**Background**

Small packing plants still stack cartons and feed bags by hand. They have a fitter, a forklift and hand tools, but no robot specialist. They need a column palletizing robot: an arm that rises on a column, which turns and travels along a floor track. One pallet stands on each long side of the track, and an infeed conveyor stands beside one of them.

**Goals**

- Carry 100 kg of goods and a 20 kg gripper.
- Fill a 1,200 × 1,000 mm pallet with 600 × 400 mm cartons, turned either way. The 1,200 mm side lies along the track, 50 mm clear of it.
- Bring the gripper's mounting face from 800 to 2,900 mm above the floor.
- Shift at least 1,800 mm along the track.
- Lift and travel at 500 mm/s or more; swing at 75 degrees a second or more.
- Put cartons down within 5 mm.
- Let the plant's fitter take off the lift motor with nothing able to fall.

**Constraints**

- 60 robots a year.
- Works cost under €30,000, without gripper and control cabinet.
- Supply: 380 V three-phase, about 8 kW installed.
- Tool connection to ISO 9409-1-125-6-M10.
- Two-channel stop from the fence gates, which removes drive torque and holds every axis.
- Headroom 4.8 m. Floor strip 3.8 × 1.1 m for the track and whatever travels with it at floor level. The supply line to the cabinet is extra.
- Mass up to 2,100 kg, on a 200 mm concrete slab.
- Indoors, in carton and feed dust, two shifts a day.
- The maker is a general machine builder with machining, sheet and fabrication shops. Foundries, moulders, gear cutters, heat treaters, printing services, platers and catalogue suppliers are all in reach.

## Design

**What the pallet asks of the axes**

A layer is five cartons: one row 400 mm deep and one 600 mm deep. The track's edge lies 481 mm from the column's axis. With the 50 mm gap, carton centres lie between 731 and 1,331 mm out.

Travel is required anyway, so travel and slew together can reach any point inside the arm's radius. That rules out an extending arm, with its extra rails and drive. I fix the wrist 1,331 mm from the slew axis, as far out as the farthest carton centre; at 1,130 mm the far row would lie up to 201 mm out of reach. The nearest row then needs acos(731/1,331) = 57 degrees off square, so both pallets need 57 + 180 + 57 = 294 degrees. I give 330 degrees and point the dead 30 along the track. The deep near row puts the column 1,040 mm to one side of each carton, and the shallow far row puts it level with each. The outer cartons lie 400 mm from the pallet's middle in the one and 300 mm in the other, so a pallet takes 1,040 + 400 + 300 = 1,740 mm of a 1,950 mm stroke. An infeed picked 1,000 mm along from that middle and 1,000 mm out puts the column 122 mm from the middle, within the same travel.

The long arm costs swing energy. At 90 degrees a second I estimate 400 J for a 1,130 mm arm. Load and tool (144 kg) add 0.5 × 144 × (1.331² − 1.130²) × 1.57² = 88 J, and 7 kg more arm with the wrist farther out adds 27 J. With 170 J from a drive that keeps pushing, the sum of 685 J exceeds the 600 J slew buffer. So the slew is limited to the 75 degrees a second that the brief asks for, which gives (400 + 88 + 27) × (75/90)² + 170 = 528 J.

**Lifting without a whipping screw**

A ball screw for 2,100 mm of lift and a 590 mm carriage is about 2,690 mm long. With a 34 mm core, one end fixed and one supported, its safe limit, 80% of the whipping speed, is 15.1 × 10⁷ × 34 / 2,690² = 710 rpm. Even a 40 mm lead needs 750 rpm for 500 mm/s, so it would take a thicker screw or a second fixed end. A module 3 rack has no such limit. Its 26-tooth pinion advances 245 mm a turn, so 600 mm/s takes 2,940 rpm through 20:1.

Carriage and arm are estimated at 175 kg, the tool at 24 and the load at 120: 319 kg, or 3.1 kN. A 198 kg counterweight on two leaf chains leaves 121 kg, or 1.2 kN. The 3 kW servo gives 9.6 × 20 × 0.95 / 0.039 = 4.7 kN. Without the weight it could still hold, but lifting at 600 mm/s would take 1.9 kW instead of 0.7. The brake holds 16 × 20 / 0.039 = 8.2 kN, enough even with the chains gone.

**A column sized by what is inside it**

Load and tool give 144 × 9.81 × 1.331 = 1.9 kN m; arm and carriage add about 1.0. On a 350 × 400 × 8 mm tube with I = 2.8 × 10⁸ mm⁴ that is 2.1 MPa, and about 3.5 MPa beside the windows in its foot. At rest, strength doesn't set the section; a slew stop is harder on it, as the weak spots tell. The tube must take the 310 × 330 mm counterweight and, at its foot, the slew drive. A 16 mm wall would add about 330 kg and break the mass limit.

The foot needs two large windows in its back. They are hard to cut in a tube almost 4 m long, so the first 1,200 mm is two laser-cut, folded channels, butt-welded to plain tube.

The arm is a 220 × 170 × 6 mm box, wide enough for the wrist's 190 mm seat. Its root sees about 1.4 kN m from load and tool, or 6 MPa, and they bend the arm by 0.1 mm at the wrist.

**Turning, with the drive out of the dust**

A four-point slewing ring with internal teeth carries the column. The alternative is outside teeth and a motor on the saddle, where the gear would need its own guard against feed dust. I put the drive inside the mast, where its 22-tooth pinion walks round 67 fixed teeth under a skirt. The gearbox clears the mast's back wall by 5.5 mm. Torque is 7.3 × 50 × 67/22 × 0.9 = 1.0 kN m, and 75 degrees a second takes 1,900 rpm.

Ten leads and an air hose must pass the turning joint. They rise on the slew axis, free over 920 mm, and twist 165 degrees each way: 179 degrees a metre for cables rated at 360.

**Track and saddle**

Two size 35 rails stand 690 mm apart, with three blocks each. The 2.9 kN m moment shifts 4.2 kN from one rail to the other; each carries about 7.5 kN of weight, so neither side lifts at rest. About 1,540 kg moves. The 2 kW servo gives 6.4 × 15 × 0.95 / 0.03 = 3.0 kN, or 2 m/s². At 600 mm/s the moving mass carries 277 J, and about 340 J with the spinning motor, into a pair of buffers. The drive may still push, so its current is limited to 8 A, which gives 3.0 × 8/5 = 4.8 kN. A pair of 200 J buffers would then have to take 340 + 4.8 × 25 = 460 J, which is 60 J too much. A pair of 300 J ones takes 340 + 4.8 × 37 = 518 J. They are 25 mm longer, and leave 1,950 mm of travel.

Ten feet stand on levelling screws, are pulled down by M16 anchors and then grouted.

**Wrist and tool**

A 750 W servo lies inside the arm and drives an 81:1 right-angle reducer: 2.4 × 81 × 0.8 = 156 N m. Below the ISO flange hangs a tube frame with four tapped pads for wide grippers.

**Making sixty a year**

Castings would need patterns, and a change would mean new ones. The cost aim favours sawn tube and bar, laser-cut plate and folded sheet, welded. Even after straightening, a welded frame is true only to about 0.4 mm, which is no seat for a rail. So narrow pads are welded on and ground in one holding, instead of machining whole faces. One rail of each pair lies against pins and the other is set from it. Pinions are hobbed and case-hardened; rollers and axles are turned. Rails, racks, ring, gearboxes, servos, buffers and chains are bought.

Each of the three main gearboxes sits on a slotted plate, so the fitter sets the backlash.

**Leads, hoses and stopping**

Leads run unbroken from the cabinet plug through floor conduit, tray and a 28-link drag chain. Those for the mast end at a connector on the slew housing. A hanging conduit serves the carriage. All four servos have brakes; the two-channel stop circuit sits in the cabinet.

**Building and servicing it**

The track is levelled, anchored and grouted, then takes rails, blocks and saddle. Housing, ring and turntable follow. The mast is craned up by its lugs, and the slew drive goes in through the lower window. The counterweight is lowered on to a 24 mm lock pin through the mast; then come head rollers, carriage, lift drive, chains and arm. The slew harness is clamped at mid-range.

For service the same pin enters the lowered carriage, and the lift drive can come off. Higher up a sling isn't enough, since with gripper, tool frame and the 41 kg lift drive off the 198 kg counterweight could drop and pull up the 140 kg that are left on the other side. So a hand-operated clamp under the carriage grips one lift rail, at any height and both ways. It holds 2 kN; the carriage pulls down with 1.2 kN at full load, and the counterweight pulls it up with 0.6 kN at most. The clamp must be opened before the lift runs again. Lubricators feed all three toothings; rail blocks and ring have grease nipples.

**Check against the brief**

- Load 100 + 20 kg: to be tested. The drives have the force; the wrist bearing's tilting load needs the supplier's figure.
- Pallet: met. The wrist's radius equals the farthest carton centre, 1,331 mm, and a pallet takes 1,740 mm of the travel.
- Carton turned either way: met, ±180 degrees.
- Mounting face: met, 664 to 3,264 mm at the frame's pads.
- Travel: met, 1,950 mm.
- Speeds: met by gearing, 600 mm/s, and 75 degrees a second, to which the slew drive is limited.
- Placing within 5 mm: to be tested. Ring backlash set to 0.15 mm gives 0.15 × 1,331 / 167.5 = 1.2 mm at the tool.
- Lift motor off safely: met for carriage and counterweight. The lock pin holds the lowered carriage, and the rail clamp holds it at any height, with 2 kN against 1.2. The 41 kg drive itself is still open: it needs a lifting eye, so that it hangs in a sling before its screws come out.
- Supply: met, 8.05 kW of motors.
- Tool connection: met at the tool flange, with the tube frame taken off; the frame's pads have their own M10 holes.
- Two-channel stop: to be tested with the cabinet.
- Headroom: met in use, 4.24 m. Not shown for building: on its way in over the mast's top the counterweight reaches 4.68 m, which leaves 0.12 m for hook and hoist. Another way to load it must be found.
- Floor strip: met, about 3.4 × 0.96 m. The track is 3.16 m; the drag chain's loop swings past its end.
- Mass: met on an estimate of 1,830 kg.
- Slab: anchors to be tested.
- Dust and two shifts: to be tested. Pleated covers shield the track rails only left of the saddle; the lift rails and both racks are open. The life of guides, gearing and bearings at two shifts has yet to be worked out.
- Cost: not costed; the parts list must be priced for 60 a year and set against the €30,000. Welded stock, ground pads and catalogue drives serve it.

Weak spots: a hard slew stop can twist the mast's foot with 60 kN × 0.355 m = 21 kN m, and the stress that this puts on the window corners must be calculated before release, then tested. The wrist's 400 N m peak exceeds the reducer's 167 N m rating, so its peak rating must be confirmed. The controller must keep the lowered arm from over the drag chain. The lift's buffers take the moving carriage, but not a drive that still pushes: its 13 kN would bring 180 + 13 × 25 = 505 J to the upper one, which takes 200 J, and 270 + 13 × 37 = 751 J to the lower one, which takes 300 J. Something must still be added that cuts the lift drive's torque ahead of them, or they must grow.

design.py (build123d, millimetres) builds the pieces and their assembly, and ends with product, the parts list, where each made piece names the folder of its shop programs. Part 1 of 5:

FILE: design.py
"""Track-mounted column palletizing robot: travel, slew, lift and wrist, 100 kg and a 20 kg gripper."""

from functools import cache
from math import acos, cos, degrees, pi, radians, sin, tan
from typing import NamedTuple

from build123d import *


UP, DOWN, LEFT, RIGHT, FRONT, BACK = (0, 0, 1), (0, 0, -1), (-1, 0, 0), (1, 0, 0), (0, -1, 0), (0, 1, 0)
STAND, HANG = (Align.CENTER, Align.CENTER, Align.MIN), (Align.CENTER, Align.CENTER, Align.MAX)
SIDES = (-1, 1)

# ---------------------------------------------------------------- holes and screws
PITCH = {4: 0.7, 6: 1, 8: 1.25, 10: 1.5, 12: 1.75, 16: 2}
CLEARANCE = {4: 4.5, 6: 6.6, 8: 9, 10: 11, 12: 13.5, 16: 17.5}
COUNTERBORE = {8: (15, 9), 10: (18, 11), 12: (20, 13)}
CAP_HEAD = {4: (7, 3), 6: (10, 5), 8: (13, 6), 10: (16, 8), 12: (18, 10), 16: (24, 14)}  # ISO 4762: head, key
ACROSS_FLATS, BOLT_HEAD_H = {8: 13, 12: 18, 16: 24}, {8: 5.3, 12: 7.5}  # ISO 4017, 4032, 4035, 10511
WASHER = {10: (10.5, 20, 2), 12: (13, 24, 2.5), 16: (17, 30, 3)}  # ISO 7089: bore, outside, thickness
DRILL_POINT = 0.3  # length of a 118 degree point, in diameters
RUN_OUT = 3  # pitches of core hole under a blind thread
LEAD_IN = 0.5
DOWEL_D, DOWEL_L, DOWEL_PROUD, DOWEL_PRESS, DOWEL_SLIP = 12, 30, 14, 0.03, 0.03
GRIND = 0.5  # one cut of the grinder, off a plate or pad whose face seats
# Track, housing, mast, arm and tool frame are straightened to 0.4 after welding, and only then are their seats cut, in one holding.


class Holes(NamedTuple):
    """Like holes: the points where the tool enters, and the way it goes."""

    at: list
    d: float
    depth: float
    way: tuple = DOWN
    seat: tuple = ()
    pitch: float = 0
    reamed: bool = False
    blind: bool = False

    @property
    def core(self):
        return round(self.d - self.pitch, 1)


def on(points, z):
    return [(x, y, z) for x, y in points]


def clear(at, screw, depth, way=DOWN):
    return Holes(at, CLEARANCE[screw], depth, way)


def sunk(at, screw, depth, way=DOWN):
    return Holes(at, CLEARANCE[screw], depth, way, seat=COUNTERBORE[screw])


def tapped(at, screw, depth, way=DOWN, blind=False, pitch=0):
    return Holes(at, screw, depth, way, pitch=pitch or PITCH[screw], blind=blind)


def dowelled(at, d, depth, way=DOWN, tight=False):
    return Holes(at, d - DOWEL_PRESS if tight else d + DOWEL_SLIP, depth, way, reamed=True)


def circle(diameter, count, start=0.0):
    angles = [radians(start + 360 * k / count) for k in range(count)]
    return [(diameter / 2 * cos(a), diameter / 2 * sin(a)) for a in angles]


def grid(dx, dy, x=0.0, y=0.0):
    return [(x + i * dx / 2, y + j * dy / 2) for i in SIDES for j in SIDES]


def spaced(length, pitch):
    """As many places at this pitch as a length takes, centred on it."""
    count = int((length - pitch / 2) // pitch) + 1
    return [(length - (count - 1) * pitch) / 2 + k * pitch for k in range(count)]


# ---------------------------------------------------------------- pose, ranges, loads
SLEW_POSE = -26  # the arm points along -y at 0
TRAVEL_RANGE, SLEW_RANGE, LIFT_RANGE, WRIST_RANGE = (-1755, 195), (-232, 98), (-800, 1800), (-180, 180)
PAYLOAD = 120  # kg, gripper included

# ---------------------------------------------------------------- size 35 profile rail and flanged block
RAIL_W, RAIL_H, RAIL_PITCH, RAIL_SEAT = 34, 29, 80, (14, 12)
RAIL_WAIST, RAIL_WAIST_Z, RAIL_PLAY = 25, (6, 10, 16, 20), 0.03
GUIDE_H, BLOCK_W, BLOCK_L, BLOCK_BODY, BLOCK_FLANGE_T, BLOCK_GAP = 48, 100, 112, (80, 70), 18, 7.5
BLOCK_HOLES = (62, 82)  # along, across
NIPPLE, BLOCK_NIPPLE_Z = (8, 14), 39  # a grease nipple on the end of each block
PAD_W, PAD_T, RAIL_SCREW_L = 60, 15 - GRIND, 30  # 13 mm of thread under each rail and rack screw
# The rail next to each rack is pushed against a row of pins, and the other rail is clocked from it; the racks are pinned
# A rack goes on its first pin, and is clocked and screwed down; the hole for its second pin is then drilled and reamed through it
PIN_D, DATUM_PIN_L, DATUM_PIN_PROUD, DATUM_PIN_PITCH, RACK_PIN_L = 8, 16, 5, 6 * RAIL_PITCH, 40


# ---------------------------------------------------------------- planetary gearboxes with splined shafts
class Gearbox(NamedTuple):
    frame: float
    length: float
    pilot: float
    pcd: float
    screw: int
    collar: float
    collar_l: float
    spline: float


LIGHT_GEARBOX = Gearbox(120, 160, 90, 108, 8, 45, 24, 32)  # travel; DIN 5480 W32 x 2 x 14
# Slew and lift; DIN 5480 W40 x 2 x 18. At the lift's peak, 13.8 kN on the teeth bend the shaft to 100 MPa; the flanks bear 30 MPa.
HEAVY_GEARBOX = Gearbox(142, 165, 100, 125, 10, 55, 32, 40)
TRAVEL_RATIO, SLEW_RATIO, LIFT_RATIO, WRIST_RATIO = 15, 50, 20, 81
GEARBOX_ADAPTER_L, GEARBOX_NOSE_L, PILOT_L = 45, 58, 12
CARRIER_D, CARRIER_Z, INPUT_HUB_D, INPUT_HUB_BACK, SUN_D = 90, (25, 70), 45, (55, 10), 20
SPLINE_MODULE, SPLINE_ANGLE, SPLINE_GAP, SPLINE_R = 2, 30, 0.2, 0.3  # the involute flanks are gauged to 7H/6g, and drawn straight
CENTRING_STEP, CENTRING_L, SHAFT_PLAY = 2, 14, 0.01  # a ground seat behind the spline centres the pinion and takes its bending
RUNNING = 0.05
DRIVE_PLATE, DRIVE_PLATE_SLOTS, MESH_ADJUST = (200, 128, 15), grid(164, 90), 4
SLEW_PLATE, SLEW_PLATE_SLOTS, SLEW_PLATE_SCREW = (200, 146, 20), grid(164, 108), 12


# ---------------------------------------------------------------- gearing: module 3 racks, module 5 ring, 20 degrees
class Pinion(NamedTuple):
    module: float
    teeth: int
    face: float
    hub_d: float
    spline: float

    @property
    def pitch_r(self):
        return self.module * self.teeth / 2


PRESSURE_ANGLE, BACKLASH, ROOT_FILLET = 20, 0.15, 0.35  # the fillet's width, in modules
RACK_MODULE, RACK_W, RACK_BACK, RACK_HOLE_Y, RACK_HOLE_PITCH = 3, 29, 26, 17, 125
RACK_PITCH = pi * RACK_MODULE
RACK_PAD_W, RACK_PAD_Y = 30, 20  # its middle, behind the pitch line
RING_MODULE, RING_TEETH = 5, 67
TRAVEL_GEAR = Pinion(RACK_MODULE, 20, 34, 48, LIGHT_GEARBOX.spline)
LIFT_GEAR = Pinion(RACK_MODULE, 26, 34, 64, HEAVY_GEARBOX.spline)
SLEW_GEAR = Pinion(RING_MODULE, 22, 44, 64, HEAVY_GEARBOX.spline)  # it keeps the drive inside the mast
SLEW_CENTRES = RING_MODULE * RING_TEETH / 2 - SLEW_GEAR.pitch_r
HUB_L, BORE_L, PINION_RECESS_D, HUB_FILLET = 28, 62, 50, 0.8  # no sharp corner goes into the quench
END_WASHER_D, END_WASHER_T = 46, 7
COUNTERSINK_D, END_SCREW_L = 22.4, 25  # ISO 10642 M10


class Servo(NamedTuple):
    frame: float
    length: float
    spigot: float
    pcd: float
    screw: int
    shaft: float
    shaft_l: float
    rotor: float
    flange_t: float


TRAVEL_SERVO = Servo(130, 195, 110, 145, 8, 22, 48, 72, 14)
SLEW_SERVO = TRAVEL_SERVO._replace(length=220)
LIFT_SERVO = TRAVEL_SERVO._replace(length=250)
WRIST_SERVO = Servo(80, 150, 70, 90, 6, 19, 35, 44, 8)
SPIGOT_L, ENCODER_L, ENCODER_SHARE, BRAKE_SHARE, POWER_SOCKET_BACK = 5, 28, 0.64, 0.35, 50
WRIST_SOCKET_X = 17
POWER_SOCKET, SMALL_SOCKET = (23, 20), (17, 16)  # M23 x 1 and M17 x 1 round connectors: thread, height
PLUG_GRIP, PLUG_WALL, POWER_PLUG_L, ELBOW_Z, ELBOW_L, SMALL_PLUG_L = 10, 2.5, 48, 34, 38, 40

# ---------------------------------------------------------------- track
TRACK_X, TRACK_W, END_PLATE_T, END_PLATE_H = (-2360, 800), 800, 8, 152
BEAM_W, BEAM_H, BEAM_WALL, BEAM_R = 150, 100, 8, 16
BEAM_X, BEAM_L, BEAM_Y = TRACK_X[0] + END_PLATE_T, TRACK_X[1] - TRACK_X[0] - 2 * END_PLATE_T, (TRACK_W - BEAM_W) / 2
STATIONS = [-2255 + 725 * k for k in range(5)]  # a cross tube and two feet at each
CROSS_W, CROSS_H, CROSS_WALL, CROSS_R, CROSS_Z = 100, 80, 5, 10, 10
CROSS_L, CROSS_TOP, VENT_D = TRACK_W - 2 * BEAM_W, CROSS_Z + CROSS_H, 6
FOOT_L, FOOT_W, FOOT_T, FOOT_RIB_T, FOOT_RIB_H, FOOT_RIB_LAND = 150, 75, 15, 10, 55, 10
# An M16 anchor pulls each foot down on two locked levelling screws; these stand on a steel pad, and the gap is grouted.
FOOT_HOLE_Y, JACK_PITCH, ANCHOR_D, JACK_D, JACK_L, JACK_NUT_H = 50, 74, 18, 12, 35, 10.8
FLOOR_PAD, FLOOR_PAD_Y = (124, 50, 8), 48
GUARD_X, GUARD_H, GUARD_T, GUARD_Z = (-985, 35), 76, 6, 2
GUARD_HOLE_D, GUARD_HOLE_PITCH, GUARD_HOLE_EDGE = 7, 316, 11
TRACK_RAIL_X, TRACK_RAIL_L, TRACK_RAIL_Y = -2220, 3000, 345  # the blocks go on in the gap at the left end
TRAVEL_PINION = (508, 187)
TRAVEL_RACK_TEETH, TRAVEL_RACK_AHEAD = 224, 29  # teeth in all, and right of the pinion
LEDGE_W, LEDGE_Y = 60, 38  # its middle, behind the pitch line
TRAVEL_RACK_L = TRAVEL_RACK_TEETH * RACK_PITCH
TRAVEL_RACK_X = TRAVEL_PINION[0] - (TRAVEL_RACK_TEETH - TRAVEL_RACK_AHEAD) * RACK_PITCH
TRAVEL_RACK_Y = TRAVEL_PINION[1] + TRAVEL_GEAR.pitch_r
TRAY_X, TRAY_Y, TRAY_W, TRAY_H, TRAY_T = (-2225, 625), -75, 104, 40, 3
INLET_PLATE, INLET_Z, INLET_BORE = (160, 66, 8), 33, 42
FLOOR_CONDUIT_D, INLET_FLANGE, INLET_SLEEVE, INLET_PITCH = 48, (100, 60, 8), (58, 45), 84  # its flanged fitting
BELLOWS_W, BELLOWS_Z, PLEATS, PLEAT_DEPTH, FABRIC_T = 144, 117, 50, 10, 1
BELLOWS_FRAME_T, BELLOWS_FRAME_W, BELLOWS_TAB, BELLOWS_SCREW_Y, BELLOWS_SCREW_Z = 6, 16, (26, 2), 50, 138
FLAG, FLAG_X, FLAG_Z = (40, 80, 6), -500, 62  # travel home mark, 13 mm under the switch's lead


# ---------------------------------------------------------------- buffers, switches and earthing
class Buffer(NamedTuple):
    d: float
    tip_d: float
    length: float
    thread: int
    stud: float


# Each stop takes its axis at full speed and load, but the lift's only if its drive no longer pushes; rails, racks and covers allow for the overrun.
BUFFER = Buffer(63, 50, 75, 10, 16)  # 300 J in 37 mm: the travel and a drive that still pushes bring 520 J to a pair, the sinking carriage and its weight 270 J to one
LIFT_BUFFER = Buffer(63, 50, 50, 10, 16)  # 200 J in 25 mm, at the top of the lift: the rising carriage brings 180 J
SLEW_BUFFER = Buffer(100, 84, 50, 12, 14)  # 600 J in 32 mm: the slew brings 360 J, and a drive that still pushes 170 J more
BUFFER_FOOT = 6
STOP_HOLE_Z, STRIKER, STRIKER_PITCH = 38, 50, 24  # above the cross tube or the mast's face; a cube, and its screws
TRAVEL_STOP_W, TRAVEL_STOP_T, TRAVEL_STOP_Z, TRAVEL_STOP_Y, BUFFER_PITCH = 150, 25, (28, 157), 62, 76  # on the side of a cross tube
TRAVEL_STRIKER_X = -325
TRAVEL_STRIKERS = [(TRAVEL_STRIKER_X, TRAVEL_STOP_Y + s * BUFFER_PITCH / 2) for s in SIDES]
LIFT_STOP, LIFT_STOP_X = 60, (40, 13)  # a cube; the lower and the upper
STOP_BACKING = (160, 60, 15)  # inside the mast's wall
SWITCH_D, SWITCH_L, SWITCH_GAP, THIN_NUT_H = 12, 45, 2, 6  # M12 x 1 inductive switch, set by its thread
LEAD_D, LEAD_CLIP_W, LEAD_CLIP_T, LEAD_CLIP_REACH, LEAD_CLIP_Z = 5, 12, 1.5, 13, 5.5  # a switch's lead and its clips
EARTH_D, TERMINAL_RING, TERMINAL_T, TERMINAL_BARREL_D, TERMINAL_BARREL = 4.5, 12, 1, 6, (9, 24)  # 6 mm2 wire, M6 ring terminal
EARTH_WASHER = (6.4, 11, 0.7)  # DIN 6798 A: one bites into the metal under the terminal, one locks the screw
INLET_EARTH, SADDLE_EARTH, BRACKET_EARTH = (68, 45), (470, 60), (-205, 0)

# ---------------------------------------------------------------- saddle
SADDLE_X, SADDLE_W, SADDLE_T = (-425, 610), 840, 20 - GRIND
SADDLE_Z = BEAM_H + PAD_T + GUIDE_H
DECK_Z = SADDLE_Z + SADDLE_T
TRACK_BLOCK_X, PINION_HOLE_D = (345, 0, -345), 84
SWITCH_PLATE_X, SWITCH_PLATE_Z, SWITCH_PLATE_T = (-345, -240), (122, 225), 6
SWITCH_PLATE_SCREW_X, TRAVEL_SWITCH, SWITCH_PLATE_SLOT, SWITCH_PLATE_SLOT_Z = (-328, -298), (-262, 135), (22, 8), 212
POST_W, POST_WALL, POST_R, POST_AT = 45, 3, 6, (622, -143)
POST_FOOT_X, POST_FOOT_Y, POST_FOOT_T = (556, 650), (-255, -118), 8
POST_SCREWS = [(572, -235), (572, -140), (596, -205)]
POST_HEAD_X, POST_HEAD_Y, POST_HEAD_H, POST_HEAD_T = (556, 645), (-175, -25), 46, 4
OILER_AT, OILER_D, OILER_H, OILER_FOOT, OILER_PITCH = (500, 345), 56, 110, (100, 30, 4), 80
OIL_HOLE, LEAD_HOLE, LEAD_HOLE_D = (500, 268), (535, -175), 12
LEAD_TURN_X, LEAD_CLIP_X, LEAD_CLIP_Y = -180, (330, -100), (-270, -385)  # the home switch's lead under the saddle

# ---------------------------------------------------------------- drag chain, 38 x 66 inside, and the lift's hanging conduit
LINK_PITCH, LINK_H, LINK_W, LINK_SIDE, LINK_BAR, LINK_PIN_D, LINK_TONGUE, LINK_SCREW_PITCH = 58, 50, 80, 7, (26, 6), 13, 44, 48
LINK_BOSS = (14, 12)  # across and deep, round each screw of the end bracket
LINK_COMB = (30, 4)  # in each end link; the leads are tied to it
TRAVEL_CHAIN = [0] * 17 + [3, 16, 49, 82, 115, 123, 126, 135, 168, 180, 180]
TRAVEL_CHAIN_X, CHAIN_FOOT, CHAIN_FOOT_PITCH, CHAIN_FOOT_Z = -228, (64, 28, 7.5), 40, TRAY_T + LINK_H / 2  # its fixed end
CLAMP, CLAMP_X, CLAMP_THREAD_L = (TRAY_W - 2 * TRAY_T, LINK_H, 20), -2070, 10  # grips the leads behind the inlet
# The leads that run through the drag chain, in its two layers from -y to +y, and their diameters
LEAD_LAYERS = [
    {"air": 8, "mast earth": EARTH_D, "slew power": 11, "lift power": 11, "wrist power": 8, "travel power": 11},
    {"travel home": LEAD_D, "slew home": LEAD_D, "lift home": LEAD_D, "slew encoder": 7, "lift encoder": 7, "wrist encoder": 7, "tool signals": 7, "saddle earth": EARTH_D, "travel encoder": 7},
]
LAYER_W, LAYER_Z = 65, 8
LOOP_D, LOOP_X, LOOP_Y, LOOP_TOP = 42, -300, (-25, -370), (2060, 1604)  # y and z of its holders: on the mast, on the arm
LOOP_BOTTOM, LOOP_END = 950, 1820
LOOP_HOLDER, LOOP_HOLDER_EAR, LOOP_HOLDER_PITCH = (50, 30, 25), (88, 6), 68  # width, height, to the conduit's middle
LOOP_BRACKET_H, LOOP_BRACKET_T = 50, 10

# ---------------------------------------------------------------- slew housing
BASE_W, BASE_T, BASE_NOTCH_Y, BASE_NOTCH_X, BASE_CORNER_X, BASE_NOTCH_R = 780, 25 - GRIND, 294, 55, 292, 8
BASE_TOP = DECK_Z + BASE_T
BASE_BOLTS = [p for along in (100, 240) for p in grid(2 * along, 690) + grid(690, 2 * along)]
BASE_DOWELS = [(-345, 0), (345, 170)]
HOUSING_W, HOUSING_FLAT, HOUSING_H, HOUSING_WALL, HOUSING_R, HOUSING_SEAM_Y = 580, 340, 108, 8, 10, 110
LID_T, LID_BORE, WELD_GAP = 10, 500, 0.1  # the walls close round the lid, and the skirt round the flange, before their seams are welded
CONNECTOR_Z, AIR_INLET = 38, (62, 82)  # above the base plate
CONNECTOR_FLANGE, CONNECTOR_HOOD, CONNECTOR_NOSE, CONNECTOR_GLAND = (140, 43, 8), (120, 43, 70), 40, (36, 24)  # size 24 B, two M32 glands
CONNECTOR_WINDOW, GLAND_PITCH = (112, 36), 42
CONNECTOR_SCREW, CONNECTOR_SCREWS = 4, grid(130, 32)  # the fixing of a size 24 B panel base
HAND_HOLE, HAND_HOLE_Z, HAND_HOLE_ANGLE, HAND_COVER, HAND_COVER_SCREWS = (96, 60), 54, 45, (136, 84, 3), grid(118, 64)  # in a rear flat
AIR_THREAD, AIR_FITTING, AIR_BORE = (16, 1.5), (22, 16), 6
SEAT_OD, SEAT_ID, SEAT_H, SEAT_LIP_H, SEAT_PORT_D = 424, 335, 88, 3, 50
# A tray shuts the gear room off from the leads below it, and a sleeve takes them up past the pinion
GEAR_TRAY_T, GEAR_TRAY_Z, SLEEVE_D, SLEEVE_WALL, SLEEVE_L = 6, 72, 70, 3, 106
RING_OD, RING_SPLIT, RING_H, RING_STEP, RING_TIP_D, RING_BALL = 486, 412, 56, 10, 327, 20  # four-point slewing ring
RING_INNER_BOLTS, RING_OUTER_BOLTS = circle(375, 24, 7.5), circle(460, 18, 10)
RING_DOWEL_ANGLE, DOWEL_SLOT = 40, (2, 12.1)  # one dowel of the ring enters a hole of the turntable, the other a radial slot of this travel and width
RING_DOWELS, MAST_DOWELS = circle(460, 2, RING_DOWEL_ANGLE), circle(510, 2)  # from ring to turntable, and from turntable to mast
RING_Z = BASE_TOP + SEAT_H
NIPPLE_ANGLES, NIPPLE_Z, GREASE_PORT_D = (67.5, 112.5), 40, 18  # greased through the back of the skirt
TURNTABLE_D, TURNTABLE_T, TURNTABLE_BORE, SLEW_PINION_HOLE_D, TURNTABLE_NECK = 540, 30 - GRIND, 76, 126, 50  # the two holes are one keyhole
# As the mast turns, each inner ring screw comes under one of two holes beside the hatch; the outer ones lie under plugs in the flange
RING_KEY_HOLES, RING_KEY_HOLE_D, FLANGE_KEY_HOLE_D = [p for p in RING_INNER_BOLTS if 100 < abs(p[0]) < 125 and p[1] > 0], 22, 14
SLEW_OILER_AT, SLEW_OIL_HOLE = (125, -10), (118, 92)  # inside the mast's foot
TURNTABLE_Z = RING_Z + RING_H
SLEW_SWITCH_R, SLEW_SWITCH_ANGLE = 304, 45  # outside the skirt, where it sees the dog pass
STOP_POST_W, STOP_POST_H, STOP_POST_ANGLE = 80, 123, 135  # welded up a corner flat of the housing
STOP_HEAD_H, SLEW_BUFFER_R, SLEW_BUFFER_GAP = 110, 355, 3  # a wedge on the post, whose faces lie square to the dog's way
STOP_WEDGE = (360 - SLEW_RANGE[1] + SLEW_RANGE[0]) / 2
CORNER_FLAT_R = (HOUSING_W + HOUSING_FLAT) / 2 * cos(radians(45))
STOP_POST_R = CORNER_FLAT_R + STOP_POST_W / 2

# ---------------------------------------------------------------- mast (x across, -y toward the arm)
DRUM_D, SKIRT_T, SKIRT_H, FLANGE_T = 580, 4, 89, 30 - GRIND
FLANGE_Z = TURNTABLE_Z + TURNTABLE_T
MAST_Z = FLANGE_Z + FLANGE_T
MAST_W, MAST_D, MAST_WALL, MAST_R, MAST_L = 350, 400, 8, 24, 3810
MAST_TOP, FACE_Y = MAST_Z + MAST_L, -MAST_D / 2
MAST_INSIDE = (MAST_W - 2 * MAST_WALL, MAST_D - 2 * MAST_WALL, MAST_R - MAST_WALL)
MAST_FOOT_H = 1200
TUBE_Z = MAST_Z + MAST_FOOT_H
SIDE_BOLTS = [(s * 208, y) for s in SIDES for y in (-60, 0, 60)]
REAR_BOLTS = [(s * x, 222) for s in SIDES for x in (39, 118)]
MAST_BOLTS = SIDE_BOLTS + REAR_BOLTS
FLANGE_KEY_HOLES = [(x, y) for x, y in RING_OUTER_BOLTS if abs(x) > MAST_W / 2 or abs(y) > MAST_D / 2]
RIB_T, RIB_H, RIB_KNEE, RIB_TOP_W, RIB_Y, FRONT_RIB_W, REAR_RIB_W = 10, 512, 120, 26, 150, 70, 66
LUG_Z, LUG_T, LUG_H, LUG_W, LUG_EYE, LUG_SMALL_EYE, LUG_R, LUG_LOBE_R = 3545, 15, 125, 70, (46, 100, 28), (42, 40, 20), 12, 37
DOG_ANGLE, DOG_T, DOG_R, DOG_Z = 48, 30, 400, 345
DOG_PLATE_W, DOG_PLATE_T, DOG_PLATE_R = 90, 30, (262, 300)  # spreads a knock into the flange
DOG_NECK_R = 315  # from here outward the plate is flush with the dog, so that each buffer meets one flat face
LIFT_RAIL_X, LIFT_RAIL_Z, LIFT_RAIL_L = 121, 460, 3360
LIFT_PINION = (12, 1900)
LIFT_RACK_TEETH, LIFT_RACK_BELOW = 291, 95.5  # teeth in all, and below the pinion
LIFT_RACK_L = LIFT_RACK_TEETH * RACK_PITCH
LIFT_RACK_X, LIFT_RACK_Z = LIFT_PINION[0] - LIFT_GEAR.pitch_r, LIFT_PINION[1] - LIFT_RACK_BELOW * RACK_PITCH
PORT_D, GROMMET_L, GROMMET_WALL, GROMMET_GRIP = 50, 10, 3, 0.4
HARNESS_PORT = (75, 505)  # y and z in the far wall
DUCT_W, DUCT_D, DUCT_LIP, DUCT_T, DUCT_Z = 88, 76, 24, 2, (455, 2020)
DUCT_SCREWS = [(HARNESS_PORT[0] + s * (DUCT_W + DUCT_LIP) / 2, z) for s in SIDES for z in (560, 1240, 1920)]
# Two windows in the back wall: the lower passes the slew drive, the upper is level with the harness clamp and the chain anchors of the lowered weight
WINDOW_W, WINDOW_R, WINDOW_Z = 220, 30, ((520, 900), (1170, 1540))
HATCH_W, HATCH_T, HATCH_Z = 280, 2, (490, 1570)
HATCH_SCREWS = [(s * 127, z) for s in SIDES for z in (505, 855, 1205, 1555)]
# The lock pin goes right through the mast. With the carriage low it enters the carriage plate, and the lift drive may come off;
# with the carriage high the weight is set down on it, and the chains go slack. In use it hangs in a holster
LOCK_AT, LOCK_V, LOCK_HOLE_D, LOCK_PIN_D, LOCK_PIN_L, LOCK_PIN_TIP = (72, 1040), 185, 25, 24, 500, 3
LOCK_HANDLE_L, LOCK_HANDLE_Z = 80, 12
HOLSTER_W, HOLSTER_WALL, HOLSTER_R, HOLSTER_L, HOLSTER_AT = 32, 3, 6, 80, (-85, 1030)  # y, and z of its mouth, on the far wall
LIFT_SWITCH = (-228, 1705)  # y and z, on the far side
HOLDER_T, HOLDER_Y, HOLDER_ARM = 25, (-245, -140), (22, 38)
CAP_T, CAP_FRONT, CAP_BAR, CAP_SCREW_X = 12, -308, (160, 20, 20), 55  # the counterweight's shoes pass beside the bars
CAP_BAR_Y = MAST_D / 2 - MAST_WALL - CAP_BAR[1] / 2
HOOD_W, HOOD_T, HOOD_Z, HOOD_BACK, HOOD_LIP = 340, 2, 3835, -194, (324, 40)
HOOD_SCREWS = [(x, CAP_FRONT + 20) for x in (-130, 0, 130)]
HOOD_LUG, HOOD_LUG_Y, HOOD_SIDE_SCREW_DROP = (75, 20, 20), -292, 60  # under the cap, for the screw in each side

# ---------------------------------------------------------------- slew harness
# The seat grommet holds it on the saddle. From its bend it rises free on the slew axis to a twin clamp in the mast, and arches down the clamp's post.
HARNESS_D, HARNESS_LAY_R, HARNESS_BEND, TWIST_L = 37, 13, 45, 920
HARNESS_CORE = "lift power"
HARNESS_RING = ["slew power", "wrist encoder", "tool signals", "mast earth", "lift encoder", "wrist power", "air", "arm earth", "lift home", "slew encoder"]
HARNESS_CLOCK = -SLEW_POSE - sum(SLEW_RANGE) / 2
PORT_Z = BASE_TOP + CONNECTOR_Z
TWIST_TOP, DROP_X = PORT_Z + HARNESS_BEND + TWIST_L, -2 * HARNESS_BEND
TWIN_CLAMP_W, TWIN_CLAMP_H, TWIN_CLAMP_PITCH = 46, 20, 22
PEG_D, PEG_L, PEG_HOLE_D, PEG_X = 6, 4, 6.3, (DROP_X, DROP_X / 2)  # two pegs locate the clamp on its post
HARNESS_POST_X, HARNESS_POST_T, HARNESS_POST_FOOT_Z, HARNESS_POST_NOSE = (-105, -45), 10, (800, 900), 25
HARNESS_CLIP_Z, HARNESS_CLIP_W, HARNESS_CLIP_REACH = 860, 20, 35

# ---------------------------------------------------------------- counterweight and head rollers
CHAIN_X, CHAIN_Y, CHAIN_D, CHAIN_PORT_D = 45, -275, 10, 30
ROLLER_TREAD, ROLLER_D, ROLLER_L, ROLLER_GROOVE, ROLLER_BORE, ROLLER_Z = 54, 70, 126, 16, 28, 4140
ROLLER_R = (ROLLER_TREAD + CHAIN_D) / 2
ROLLER_Y = (CHAIN_Y + ROLLER_R, -ROLLER_R)
BEARING, BEARING_SPLIT, BEARING_PRESS = (15, 35, 11), 21.4, 0.02  # 6202-2RS; its outer ring turns, and sits tight
SPACER_D, SPACER_L, CHEEK_W, CHEEK_T, CHEEK_GAP = 20, 3.5, 56, 12, 134
AXLE_PLAY, AXLE_HEAD, AXLE_END, CLIP, CLIP_GROOVE_W, CLIP_PLAY = 0.01, (22, 4), 5, (12, 23, 1.3), 1.5, 0.6  # DIN 6799 12
WEIGHT_PLATE, WEIGHT_PLATES, WEIGHT_R, WEIGHT_Z = (310, 330, 30), 11, 15, 2810
WEIGHT_HOLLOW = (250, 120)  # through all but the top plate: at the foot of its stroke the weight stands over the harness post
SHOE_T, SHOE_W, SHOE_PLAY, SHOE_AT = 15, 40, 2, (110, 135)  # the play takes a raw tube and warm acetal
WEIGHT_H = WEIGHT_PLATES * WEIGHT_PLATE[2] + 2 * SHOE_T
TIE_RODS, TIE_ROD_L, LOCK_NUT_H = [(0, -110), (0, 110)], 410, 19.6
ANCHOR_STUD, ANCHOR_IN, ANCHOR_HEAD = 62, 24, (20, 16, 40)
WEIGHT_REST = (200, 30, 30)  # a bar on each side wall catches the weight above the slew drive
WEIGHT_REST_Z = WEIGHT_Z - LIFT_RANGE[1] - 35

# ---------------------------------------------------------------- carriage (heights from its lower edge)
CARRIAGE_W, CARRIAGE_H, CARRIAGE_T, CARRIAGE_Z = 370, 590, 25 - GRIND, 1410
CARRIAGE_Y = FACE_Y - PAD_T - GUIDE_H
FRONT_Y = CARRIAGE_Y - CARRIAGE_T
LIFT_BLOCK_V, STRIKER_V = (84, 300, 516), (STRIKER / 2, CARRIAGE_H - STRIKER / 2)
# A hand-operated clamp on the right lift rail, under a tab of the carriage plate, holds the carriage at any height while the lift drive is off
RAIL_CLAMP, RAIL_CLAMP_V, RAIL_CLAMP_PITCH, RAIL_CLAMP_PLAY = (40, 90), -25, 66, 0.3  # along and across; its middle; its screws
CLAMP_STEM, CLAMP_LEVER, CLAMP_LEVER_Z = (12, 42), (70, 10, 14), 20  # the lever turns outside the side cover
RAIL_CLAMP_SCREWS = [(LIFT_RAIL_X + s * RAIL_CLAMP_PITCH / 2, RAIL_CLAMP_V, CARRIAGE_T) for s in SIDES]
GEARBOX_V = LIFT_PINION[1] - CARRIAGE_Z
MOTOR_PLATE, LIFT_PINION_HOLE_D = (300, 190, 20), 94
MOTOR_PLATE_SLOTS = [(s * 114, dv) for s in SIDES for dv in (-75, 0, 75)]
JACK_BLOCK, JACK_BLOCK_AT, JACK_FIX, JACK_PUSH, JACK_PUSH_Z = (26, 176, 20), (171, 494), 76, (-49, 27), 8
PUSH_SCREW_L, PUSH_NUT_H = 50, 6.8
SIDE_COVER_W, SIDE_COVER_T, SIDE_COVER_V = 72, 3, (8, 295, 582)
LIFT_OIL_HOLE, LIFT_OIL_HOLE_D, LIFT_OILER_Y = (-14, 387), 6, -150  # the lubricator sits on the arm's far side

# ---------------------------------------------------------------- arm, wrist and tool frame
ARM_FLANGE, ARM_FLANGE_V = (310, 372, 20 - GRIND), 193
ARM_BOLTS = grid(260, 324) + grid(260, 114) + [(0, -162), (0, 162)]
ARM_DOWELS = [(-60, 0), (60, 30)]
ARM_W, ARM_H, ARM_L, ARM_WALL, ARM_R, ARM_Z = 220, 170, 1266, 6, 8, 1609
ROOT_Y = FRONT_Y - ARM_FLANGE[2]
GUSSET_L, GUSSET_H, GUSSET_T, GUSSET_X, GUSSET_LAND = 490, 90, 8, 85, 5
ARM_PORT = (-45, -318)  # from the root
WRIST_WINDOW, WRIST_WINDOW_Y, WRIST_COVER = (120, 260, 20), -841, (160, 290, 3)  # over the wrist servo and its plugs
WRIST_COVER_SCREWS = [(s * 71, y) for s in SIDES for y in (-130, 0, 130)]
TIP_COVER_T, TIP_BAR, TIP_SCREW_Z = 3, (140, 15, 15), (-60, 0, 60)
CONDUIT_AT, CONDUIT_THREAD, CONDUIT_D, FITTING, FITTING_BORE = (-1221, -38), (25, 1.5), 28, (36, 40), 19
WRIST_Y = -1331  # the farthest carton centre
WRIST_SEAT_D, WRIST_SEAT_T, WRIST_HOLE_D = 190, 10, 176
REDUCER_D, REDUCER_FLANGE, REDUCER_BODY_H, REDUCER_OUTPUT_D, REDUCER_RECESS = 124, (160, 20), 60, 100, (40, 4)
REDUCER_BOLTS, OUTPUT_BOLTS = circle(144, 8, 22.5), circle(60, 6)
BEVEL_BOX, BEVEL_REACH, BEVEL_SHAFT_D = 84, 70, 32
TOOL_NECK, TOOL_D, TOOL_T, TOOL_REGISTER, TOOL_BORE = (96, 10), 160, 20, (80, 6), 25  # ISO 9409-1-125-6-M10
TOOL_BOLTS, TOOL_PIN, TOOL_PIN_SIZE = circle(125, 6, 30), (62.5, 0), (10, 20)
TOOL_PIN_FLATS = 6  # a diamond pin: it clocks the frame, and leaves the centring to the register
TOOL_PIN_COLLAR, TOOL_PIN_SEAT = (14, 2), (16, 2.5)  # its collar is shut in between frame and flange
TOOL_SPIGOT_PLAY = 0.08  # H7/e8 in the reducer's recess, so that spigot and pin go in together
OUTPUT_PIN, OUTPUT_PIN_SIZE, OUTPUT_PIN_PROUD = circle(70, 1, 30), (6, 20), 8  # clocks the flange on the reducer
FRAME_TUBE, FRAME_WALL, FRAME_R, FRAME_W, FRAME_L, FRAME_CAP_T, FRAME_GAP, FRAME_HOLE_D = 50, 3, 6, 540, 470, 3, 8, 12
FRAME_BARS_X, FRAME_PLATE, FRAME_SPIGOT_H = (-232, -110, 110, 232), (170, 190, 14), 5
# A gripper is screwed from below to four pads between the bars, each with two M10 holes and a dowel hole; nothing stands above the frame
GRIPPER_PAD, GRIPPER_PAD_PROUD, GRIPPER_SCREW_PITCH = (FRAME_BARS_X[3] - FRAME_BARS_X[2] - FRAME_TUBE, 80, 20 - GRIND), 2, 50
GRIPPER_PADS = grid(FRAME_BARS_X[3] + FRAME_BARS_X[2], 240)
FLOOR_Z = ARM_Z - ARM_H / 2 + ARM_WALL
TOOL_Z = FLOOR_Z - TOOL_NECK[1] - TOOL_T
FRAME_Z = ARM_Z - ARM_H / 2 - FRAME_GAP - FRAME_TUBE
GRIPPER_PLUG_SIZE = (42, 80)
CABINET_HOOD, CABINET_GLAND = (94, 82, 80), (60, 36)  # size 32 B


def chain_pins(headings):
    """The pins of a drag chain from its fixed end, in its own plane."""
    pins = [(0.0, 0.0)]
    for heading in headings:
        pins.append((pins[-1][0] + LINK_PITCH * cos(radians(heading)), pins[-1][1] + LINK_PITCH * sin(radians(heading))))
    return pins


def side_by_side(sizes, span):
    """The middle of each lead, when they share a span with even gaps."""
    gap = (span - sum(sizes)) / len(sizes)
    return [sum(sizes[:k]) + d / 2 + (k + 0.5) * gap - span / 2 for k, d in enumerate(sizes)]


LEADS = LEAD_LAYERS[0] | LEAD_LAYERS[1]
CHAIN_LANES = {name: (y, s * LAYER_Z) for s, layer in zip(SIDES, LEAD_LAYERS) for name, y in zip(layer, side_by_side([*layer.values()], LAYER_W))}
HARNESS_LEADS = {name: (LEADS | {"arm earth": EARTH_D})[name] for name in [HARNESS_CORE, *HARNESS_RING]}
HARNESS_ARCS = side_by_side([HARNESS_LEADS[name] for name in HARNESS_RING], 2 * pi * HARNESS_LAY_R)
HARNESS_LANES = {HARNESS_CORE: (0, 0)} | {name: circle(2 * HARNESS_LAY_R, 1, degrees(arc / HARNESS_LAY_R))[0] for name, arc in zip(HARNESS_RING, HARNESS_ARCS)}
TRAVEL_PINS = [(TRAVEL_CHAIN_X + u, TRAY_Y, CROSS_TOP + TRAY_T + LINK_H / 2 + v) for u, v in chain_pins(TRAVEL_CHAIN)]
POST_L = TRAVEL_PINS[-1][2] + LINK_H / 2 - DECK_Z - POST_FOOT_T
LOOP_BRACKET_X = LOOP_X - LOOP_HOLDER_EAR[0] / 2
# Where a buffer sits on the stop head, in the head's own coordinates: x across, y outward.
STOP_FACE = Pos(0, -STOP_POST_R) * Rot(0, 0, -STOP_WEDGE) * Pos(-DOG_T / 2 - SLEW_BUFFER_GAP - SLEW_BUFFER.length, SLEW_BUFFER_R)
STOP_HEAD_HALF = STOP_FACE.position.X - STOP_FACE.position.Y * tan(radians(STOP_WEDGE))

# ---------------------------------------------------------------- the holes of each piece, in its own coordinates
TRACK_RAIL_HOLES = [(x, 0) for x in spaced(TRACK_RAIL_L, RAIL_PITCH)]
LIFT_RAIL_HOLES = [(x, 0) for x in spaced(LIFT_RAIL_L, RAIL_PITCH)]
TRAVEL_RACK_HOLES = [(x, RACK_HOLE_Y) for x in spaced(TRAVEL_RACK_L, RACK_HOLE_PITCH)]
LIFT_RACK_HOLES = [(x, RACK_HOLE_Y) for x in spaced(LIFT_RACK_L, RACK_HOLE_PITCH)]
TRAVEL_RACK_PINS, LIFT_RACK_PINS = ([(holes[k][0] + RACK_HOLE_PITCH / 2, RACK_HOLE_Y) for k in (0, -2)] for holes in (TRAVEL_RACK_HOLES, LIFT_RACK_HOLES))
TRACK_DATUM_PINS, LIFT_DATUM_PINS = ([(x, -(RAIL_W + PIN_D) / 2) for x in spaced(length, DATUM_PIN_PITCH)] for length in (TRACK_RAIL_L, LIFT_RAIL_L))
BLOCK_THREADS = tapped(on(grid(*BLOCK_HOLES), GUIDE_H), 10, BLOCK_FLANGE_T)

BEAM_HOLES = [Holes([(BEAM_L / 2, 0, 0)], VENT_D, BEAM_WALL, UP)]
CROSS_HOLES = [Holes([(CROSS_L / 2, 0, 0)], VENT_D, CROSS_WALL, UP)]
TRACK_PAD_HOLES = [tapped(on(TRACK_RAIL_HOLES, PAD_T), 8, PAD_T)]
LIFT_PAD_HOLES = [tapped(on(LIFT_RAIL_HOLES, PAD_T), 8, PAD_T)]
TRACK_DATUM_HOLES = TRACK_PAD_HOLES + [dowelled(on(TRACK_DATUM_PINS, PAD_T), PIN_D, PAD_T, tight=True)]
LIFT_DATUM_HOLES = LIFT_PAD_HOLES + [dowelled(on(LIFT_DATUM_PINS, PAD_T), PIN_D, PAD_T, tight=True)]
LEDGE_HOLES, RACK_PAD_HOLES = (
    [tapped([(x, y - middle, PAD_T) for x, y in holes], 8, PAD_T), *[dowelled([(x, y - middle, PAD_T)], PIN_D, PAD_T, tight=True) for x, y in pins]]
    for middle, holes, pins in ((LEDGE_Y, TRAVEL_RACK_HOLES, TRAVEL_RACK_PINS), (RACK_PAD_Y, LIFT_RACK_HOLES, LIFT_RACK_PINS))
)
END_PLATE_HOLES = [clear([(s * BELLOWS_SCREW_Y, BELLOWS_SCREW_Z, END_PLATE_T) for s in SIDES], 6, END_PLATE_T)]
FOOT_HOLES = [tapped([(s * JACK_PITCH / 2, FOOT_HOLE_Y, FOOT_T) for s in SIDES], JACK_D, FOOT_T)]
GUARD_HOLES = [Holes([(sum(GUARD_X) / 2 + (k - 1.5) * GUARD_HOLE_PITCH, GUARD_H - GUARD_HOLE_EDGE, GUARD_T) for k in range(4)], GUARD_HOLE_D, GUARD_T)]
CHAIN_FOOT_SCREWS, CLAMP_SCREWS = (
    [clear([(x - TRAY_X[0], s * TRAY_W / 2, CHAIN_FOOT_Z) for x in xs], 6, TRAY_T, (0, -s, 0)) for s in SIDES]
    for xs in ([TRAVEL_CHAIN_X + i * CHAIN_FOOT_PITCH / 2 for i in SIDES], [CLAMP_X])
)
INLET_HOLES = [tapped(on([(s * INLET_PITCH / 2, INLET_Z) for s in SIDES] + [INLET_EARTH], INLET_PLATE[2]), 6, INLET_PLATE[2])]
TRAVEL_STOP_HOLES = [tapped([(s * BUFFER_PITCH / 2, CROSS_TOP + STOP_HOLE_Z, TRAVEL_STOP_T) for s in SIDES], BUFFER.thread, TRAVEL_STOP_T)]
LIFT_STOP_HOLES = [tapped([(LIFT_STOP, 0, STOP_HOLE_Z)], BUFFER.thread, 20, LEFT, blind=True)]
STRIKER_HOLES = [tapped([(STRIKER / 2, s * STRIKER_PITCH / 2, 0) for s in SIDES], 10, 20, UP, blind=True)]

SADDLE_BLOCK_SCREWS = sunk([(x, y, SADDLE_T) for bx in TRACK_BLOCK_X for s in SIDES for x, y in grid(*BLOCK_HOLES, bx, s * TRACK_RAIL_Y)], 10, SADDLE_T)
SADDLE_STRIKER_SCREWS = sunk([(x, y + s * STRIKER_PITCH / 2, SADDLE_T) for x, y in TRAVEL_STRIKERS for s in SIDES], 10, SADDLE_T)
LEAD_CLIP_SCREWS = [(x, LEAD_HOLE[1] - LEAD_CLIP_REACH) for x in LEAD_CLIP_X] + [(LEAD_TURN_X + LEAD_CLIP_REACH, y) for y in LEAD_CLIP_Y]
BELLOWS_TAB_SCREWS = [(SADDLE_X[0] + BELLOWS_TAB[0] / 2, i * BEAM_Y + j * BELLOWS_SCREW_Y) for i in SIDES for j in SIDES]
OILER_SCREWS = [(OILER_AT[0] + s * OILER_PITCH / 2, OILER_AT[1]) for s in SIDES]
SADDLE_HOLES = [
    SADDLE_BLOCK_SCREWS,
    SADDLE_STRIKER_SCREWS,
    tapped(on(BASE_BOLTS, SADDLE_T), 16, SADDLE_T),
    tapped([(TRAVEL_PINION[0] + x, TRAVEL_PINION[1] + y, SADDLE_T) for x, y in DRIVE_PLATE_SLOTS], 10, SADDLE_T),
    tapped(on(POST_SCREWS, SADDLE_T), 8, SADDLE_T),
    tapped(on(BELLOWS_TAB_SCREWS + OILER_SCREWS + LEAD_CLIP_SCREWS + [SADDLE_EARTH], SADDLE_T), 6, SADDLE_T),
    tapped([(x, -SADDLE_W / 2, SADDLE_T / 2) for x in SWITCH_PLATE_SCREW_X], 6, 13, BACK, blind=True),
    dowelled(on(BASE_DOWELS, SADDLE_T), DOWEL_D, SADDLE_T, tight=True),
    Holes(on([OIL_HOLE, LEAD_HOLE], SADDLE_T), LEAD_HOLE_D, SADDLE_T),
]
SWITCH_PLATE_HOLES = [
    clear([(x, SADDLE_Z + SADDLE_T / 2, SWITCH_PLATE_T) for x in SWITCH_PLATE_SCREW_X], 6, SWITCH_PLATE_T),
    tapped(on([TRAVEL_SWITCH], SWITCH_PLATE_T), SWITCH_D, SWITCH_PLATE_T, pitch=1),
]
POST_FOOT_HOLES = [clear(on(POST_SCREWS, POST_FOOT_T), 8, POST_FOOT_T), Holes(on([POST_AT], POST_FOOT_T), VENT_D, POST_FOOT_T)]
POST_HEAD_HOLES = [clear([(TRAVEL_PINS[-1][0], TRAY_Y + s * LINK_SCREW_PITCH / 2, POST_HEAD_T) for s in SIDES], 6, POST_HEAD_T)]
LIGHT_BOLTS, HEAVY_BOLTS = (circle(box.pcd, 4, 45) for box in (LIGHT_GEARBOX, HEAVY_GEARBOX))
DRIVE_PLATE_HOLES = [sunk(on(LIGHT_BOLTS, 0), LIGHT_GEARBOX.screw, DRIVE_PLATE[2], UP)]
SLEW_PLATE_HOLES = [sunk(on(HEAVY_BOLTS, 0), HEAVY_GEARBOX.screw, SLEW_PLATE[2], UP)]
MOTOR_PLATE_HOLES = [sunk([(LIFT_PINION[0] + x, y, 0) for x, y in HEAVY_BOLTS], HEAVY_GEARBOX.screw, MOTOR_PLATE[2], UP)]

BASE_HOLES = [clear(on(BASE_BOLTS, BASE_T), 16, BASE_T), dowelled(on(BASE_DOWELS, 0), DOWEL_D, BASE_T, UP)]
HOUSING_HOLES = [
    tapped([(HOUSING_W / 2, y, CONNECTOR_Z + z) for y, z in CONNECTOR_SCREWS], CONNECTOR_SCREW, HOUSING_WALL, LEFT),
    tapped([(HOUSING_W / 2, *AIR_INLET)], AIR_THREAD[0], HOUSING_WALL, LEFT, pitch=AIR_THREAD[1]),
]
HAND_FLAT = Plane(Vector(*circle(2 * CORNER_FLAT_R, 1, HAND_HOLE_ANGLE)[0], HAND_HOLE_Z), x_dir=circle(2, 1, HAND_HOLE_ANGLE + 90)[0], z_dir=circle(2, 1, HAND_HOLE_ANGLE)[0])
HOUSING_REAR_HOLES = [tapped([tuple(HAND_FLAT.from_local_coords(p)) for p in HAND_COVER_SCREWS], 6, HOUSING_WALL, tuple(-HAND_FLAT.z_dir))]
HAND_COVER_HOLES = [clear(on(HAND_COVER_SCREWS, HAND_COVER[2]), 6, HAND_COVER[2])]
SLEW_SWITCH = circle(2 * SLEW_SWITCH_R, 1, SLEW_SWITCH_ANGLE)[0]
LID_HOLES = [tapped(on([SLEW_SWITCH], LID_T), SWITCH_D, LID_T, pitch=1)]
SEAT_THREADS = [tapped(on(RING_INNER_BOLTS, SEAT_H), 12, 21, blind=True)]
SEAT_PORT_HOLES = [Holes([(SEAT_OD / 2, 0, CONNECTOR_Z)], SEAT_PORT_D, (SEAT_OD - SEAT_ID) / 2 + 3, LEFT)]
STOP_HEAD_HOLES = [
    tapped([(s * STOP_FACE.position.X, STOP_FACE.position.Y, STOP_HEAD_H / 2)], SLEW_BUFFER.thread, 17, (-s * cos(radians(STOP_WEDGE)), sin(radians(STOP_WEDGE)), 0), blind=True) for s in SIDES
]
RING_INNER_SCREWS = sunk(on(RING_INNER_BOLTS, RING_H - RING_STEP), 12, RING_H - RING_STEP)
RING_THREADS = tapped(on(RING_OUTER_BOLTS, RING_H), 12, 26)
TURNTABLE_SCREWS = sunk(on(RING_OUTER_BOLTS, TURNTABLE_T), 12, TURNTABLE_T)
TURNTABLE_DRIVE_HOLES = tapped([(x, SLEW_CENTRES + y, TURNTABLE_T) for x, y in SLEW_PLATE_SLOTS], SLEW_PLATE_SCREW, TURNTABLE_T)
TURNTABLE_HOLES = [
    TURNTABLE_SCREWS,
    tapped(on(MAST_BOLTS, TURNTABLE_T), 16, TURNTABLE_T),
    TURNTABLE_DRIVE_HOLES,
    tapped([(SLEW_OILER_AT[0], SLEW_OILER_AT[1] + s * OILER_PITCH / 2, TURNTABLE_T) for s in SIDES], 6, 15, blind=True),
    dowelled(on(RING_DOWELS[:1], 0), DOWEL_D, TURNTABLE_T, UP),
    clear(on(RING_DOWELS[1:], TURNTABLE_T), 10, TURNTABLE_T),  # starts the slot
    dowelled(on(MAST_DOWELS, TURNTABLE_T), DOWEL_D, TURNTABLE_T, tight=True),
    Holes(on(RING_KEY_HOLES, TURNTABLE_T), RING_KEY_HOLE_D, TURNTABLE_T),
    Holes(on([SLEW_OIL_HOLE], TURNTABLE_T), LEAD_HOLE_D, TURNTABLE_T),
]

FLANGE_HOLES = [clear(on(MAST_BOLTS, FLANGE_T), 16, FLANGE_T), Holes(on(FLANGE_KEY_HOLES, FLANGE_T), FLANGE_KEY_HOLE_D, FLANGE_T), dowelled(on(MAST_DOWELS, 0), DOWEL_D, FLANGE_T, UP)]
GREASE_PORT_Z = RING_Z + NIPPLE_Z - MAST_Z + SKIRT_H
SKIRT_HOLES = [Holes(on(circle(DRUM_D, 1, a), GREASE_PORT_Z), GREASE_PORT_D, 2 * SKIRT_T, (-cos(radians(a)), -sin(radians(a)), 0)) for a in NIPPLE_ANGLES]
MAST_HOLES = [
    Holes([(s * CHAIN_X, FACE_Y, ROLLER_Z + ROLLER_R - TUBE_Z) for s in SIDES], CHAIN_PORT_D, MAST_WALL, BACK),
    tapped([(-MAST_W / 2, y, z - TUBE_Z) for y, z in DUCT_SCREWS if z > TUBE_Z], 6, MAST_WALL, RIGHT),
]
FOOT_FRONT_HOLES = [Holes([(LOCK_AT[0], FACE_Y, LOCK_AT[1] - MAST_Z)], LOCK_HOLE_D, MAST_WALL, BACK)]
FOOT_REAR_HOLES = [
    Holes([(LOCK_AT[0], MAST_D / 2, LOCK_AT[1] - MAST_Z)], LOCK_HOLE_D, MAST_WALL, FRONT),
    tapped([(x, MAST_D / 2, z - MAST_Z) for x, z in HATCH_SCREWS], 6, MAST_WALL, FRONT),
    tapped([(-MAST_W / 2, y, z - MAST_Z) for y, z in DUCT_SCREWS if z < TUBE_Z], 6, MAST_WALL, RIGHT),
]
LOCK_PIN_HOLES = [Holes([(LOCK_PIN_D / 2, 0, LOCK_PIN_L - LOCK_HANDLE_Z)], PIN_D - DOWEL_PRESS, LOCK_PIN_D, LEFT, reamed=True)]
HATCH_HOLES = [clear(on(HATCH_SCREWS, HATCH_T), 6, HATCH_T)]
DUCT_HOLES = [clear([(z - DUCT_Z[0], y - HARNESS_PORT[0], DUCT_T) for y, z in DUCT_SCREWS], 6, DUCT_T)]
HOLDER_HOLES = [tapped([(-HOLDER_ARM[1], LIFT_SWITCH[0], HOLDER_T / 2)], SWITCH_D, HOLDER_ARM[1] - HOLDER_ARM[0], RIGHT, pitch=1)]
LOOP_BRACKET_HOLES = [tapped(on([(LOOP_X + s * LOOP_HOLDER_PITCH / 2, 0) for s in SIDES] + [BRACKET_EARTH], LOOP_BRACKET_T), 6, LOOP_BRACKET_T)]
TWIN_CLAMP_HOLES = clear([(DROP_X / 2 + s * TWIN_CLAMP_PITCH / 2, TWIN_CLAMP_W / 2, TWIN_CLAMP_H / 2) for s in SIDES], 6, TWIN_CLAMP_W, FRONT)
HARNESS_CLIP_SCREW = (DROP_X + HARNESS_CLIP_REACH, HARNESS_CLIP_Z)
HARNESS_POST_HOLES = [
    tapped(on([(x, TWIST_TOP + z) for x, _, z in TWIN_CLAMP_HOLES.at] + [HARNESS_CLIP_SCREW], HARNESS_POST_T), 6, HARNESS_POST_T),
    Holes(on([(x, TWIST_TOP + TWIN_CLAMP_H / 2) for x in PEG_X], HARNESS_POST_T), PEG_HOLE_D, HARNESS_POST_T),
]
CAP_SCREWS = clear(on(grid(2 * CAP_SCREW_X, 2 * CAP_BAR_Y), CAP_T), 10, CAP_T)
CAP_HOLES = [CAP_SCREWS, tapped(on(HOOD_SCREWS, CAP_T), 6, CAP_T)]
CAP_BAR_HOLES = [tapped([(CAP_BAR[0] / 2 + s * CAP_SCREW_X, 0, CAP_BAR[2]) for s in SIDES], 10, CAP_BAR[2])]
CHEEK_HOLES = [Holes([(0, 0, 0)], BEARING[0], CHEEK_T, UP, reamed=True)]
HOOD_H = MAST_TOP + CAP_T - HOOD_Z  # to the underside of its lip
HOOD_HOLES = [clear(on(HOOD_SCREWS, HOOD_H + HOOD_T), 6, HOOD_T)] + [
    clear([(s * HOOD_W / 2, HOOD_LUG_Y, MAST_TOP - HOOD_SIDE_SCREW_DROP - HOOD_Z)], 6, HOOD_T, (-s, 0, 0)) for s in SIDES
]
HOOD_LUG_HOLES = [tapped([(HOOD_SIDE_SCREW_DROP, 0, HOOD_LUG[2])], 6, HOOD_LUG[2])]
WEIGHT_TOP_HOLES = [tapped([(s * CHAIN_X, 0, WEIGHT_PLATE[2]) for s in SIDES], 12, WEIGHT_PLATE[2])]
WEIGHT_HOLES = [clear(on(TIE_RODS, WEIGHT_PLATE[2]), 16, WEIGHT_PLATE[2])]

CARRIAGE_BLOCK_SCREWS = sunk([(x, v, CARRIAGE_T) for bv in LIFT_BLOCK_V for s in SIDES for x, v in grid(*BLOCK_HOLES[::-1], s * LIFT_RAIL_X, bv)] + RAIL_CLAMP_SCREWS, 10, CARRIAGE_T)
CARRIAGE_STRIKER_SCREWS = sunk([(x + s * STRIKER_PITCH / 2, v, CARRIAGE_T) for x, v in zip(LIFT_STOP_X, STRIKER_V) for s in SIDES], 10, CARRIAGE_T)
CARRIAGE_ANCHORS = tapped([(s * CHAIN_X, CARRIAGE_H, CARRIAGE_Y - CHAIN_Y) for s in SIDES], 12, ANCHOR_IN + 4, FRONT, blind=True)
CARRIAGE_DRIVE_HOLES = tapped([(x, GEARBOX_V + v, CARRIAGE_T) for x, v in MOTOR_PLATE_SLOTS], 10, CARRIAGE_T)
CARRIAGE_HOLES = [
    CARRIAGE_BLOCK_SCREWS,
    CARRIAGE_STRIKER_SCREWS,
    tapped([(x, ARM_FLANGE_V + v, CARRIAGE_T) for x, v in ARM_BOLTS], 16, CARRIAGE_T),
    CARRIAGE_DRIVE_HOLES,
    tapped([(JACK_BLOCK_AT[0], JACK_BLOCK_AT[1] + s * JACK_FIX, CARRIAGE_T) for s in SIDES], 8, CARRIAGE_T),
    CARRIAGE_ANCHORS,
    dowelled([(x, ARM_FLANGE_V + v, CARRIAGE_T) for x, v in ARM_DOWELS], DOWEL_D, CARRIAGE_T, tight=True),
    Holes([(LOCK_AT[0], LOCK_V, CARRIAGE_T)], LOCK_HOLE_D, CARRIAGE_T),
    Holes(on([LIFT_OIL_HOLE], CARRIAGE_T), LIFT_OIL_HOLE_D, CARRIAGE_T),
    *[tapped([(s * CARRIAGE_W / 2, v, CARRIAGE_T / 2) for v in SIDE_COVER_V], 6, 13, (-s, 0, 0), blind=True) for s in SIDES],
]
JACK_BLOCK_HOLES = [
    sunk([(0, s * JACK_FIX, JACK_BLOCK[2]) for s in SIDES], 8, JACK_BLOCK[2]),
    tapped([(JACK_BLOCK[0] / 2, v, JACK_PUSH_Z) for v in JACK_PUSH], 8, JACK_BLOCK[0], LEFT),
]
SIDE_COVER_HOLES = [clear([(CARRIAGE_T / 2, v - CARRIAGE_H / 2, SIDE_COVER_T) for v in SIDE_COVER_V], 6, SIDE_COVER_T)]

ARM_FLANGE_HOLES = [clear(on(ARM_BOLTS, ARM_FLANGE[2]), 16, ARM_FLANGE[2]), dowelled(on(ARM_DOWELS, 0), DOWEL_D, ARM_FLANGE[2], UP)]
ARM_LEFT_HOLES, ARM_RIGHT_HOLES = ([tapped([(x, WRIST_WINDOW_Y + y, ARM_H / 2) for x, y in WRIST_COVER_SCREWS if s * x > 0], 6, ARM_WALL)] for s in SIDES)
ARM_LEFT_HOLES += [
    tapped([(-ARM_W / 2, *CONDUIT_AT)], CONDUIT_THREAD[0], ARM_WALL, RIGHT, pitch=CONDUIT_THREAD[1]),
    tapped([(-ARM_W / 2, LIFT_OILER_Y + s * OILER_PITCH / 2, 0) for s in SIDES], 6, ARM_WALL, RIGHT),
]
WRIST_COVER_HOLES = [clear(on(WRIST_COVER_SCREWS, WRIST_COVER[2]), 6, WRIST_COVER[2])]
TIP_BAR_X = ARM_W / 2 - ARM_WALL - TIP_BAR[1] / 2
TIP_BAR_HOLES = [tapped([(TIP_BAR[0] / 2 + z, 0, TIP_BAR[2]) for z in TIP_SCREW_Z], 6, TIP_BAR[2])]
TIP_COVER_HOLES = [clear([(s * TIP_BAR_X, z, TIP_COVER_T) for s in SIDES for z in TIP_SCREW_Z], 6, TIP_COVER_T)]
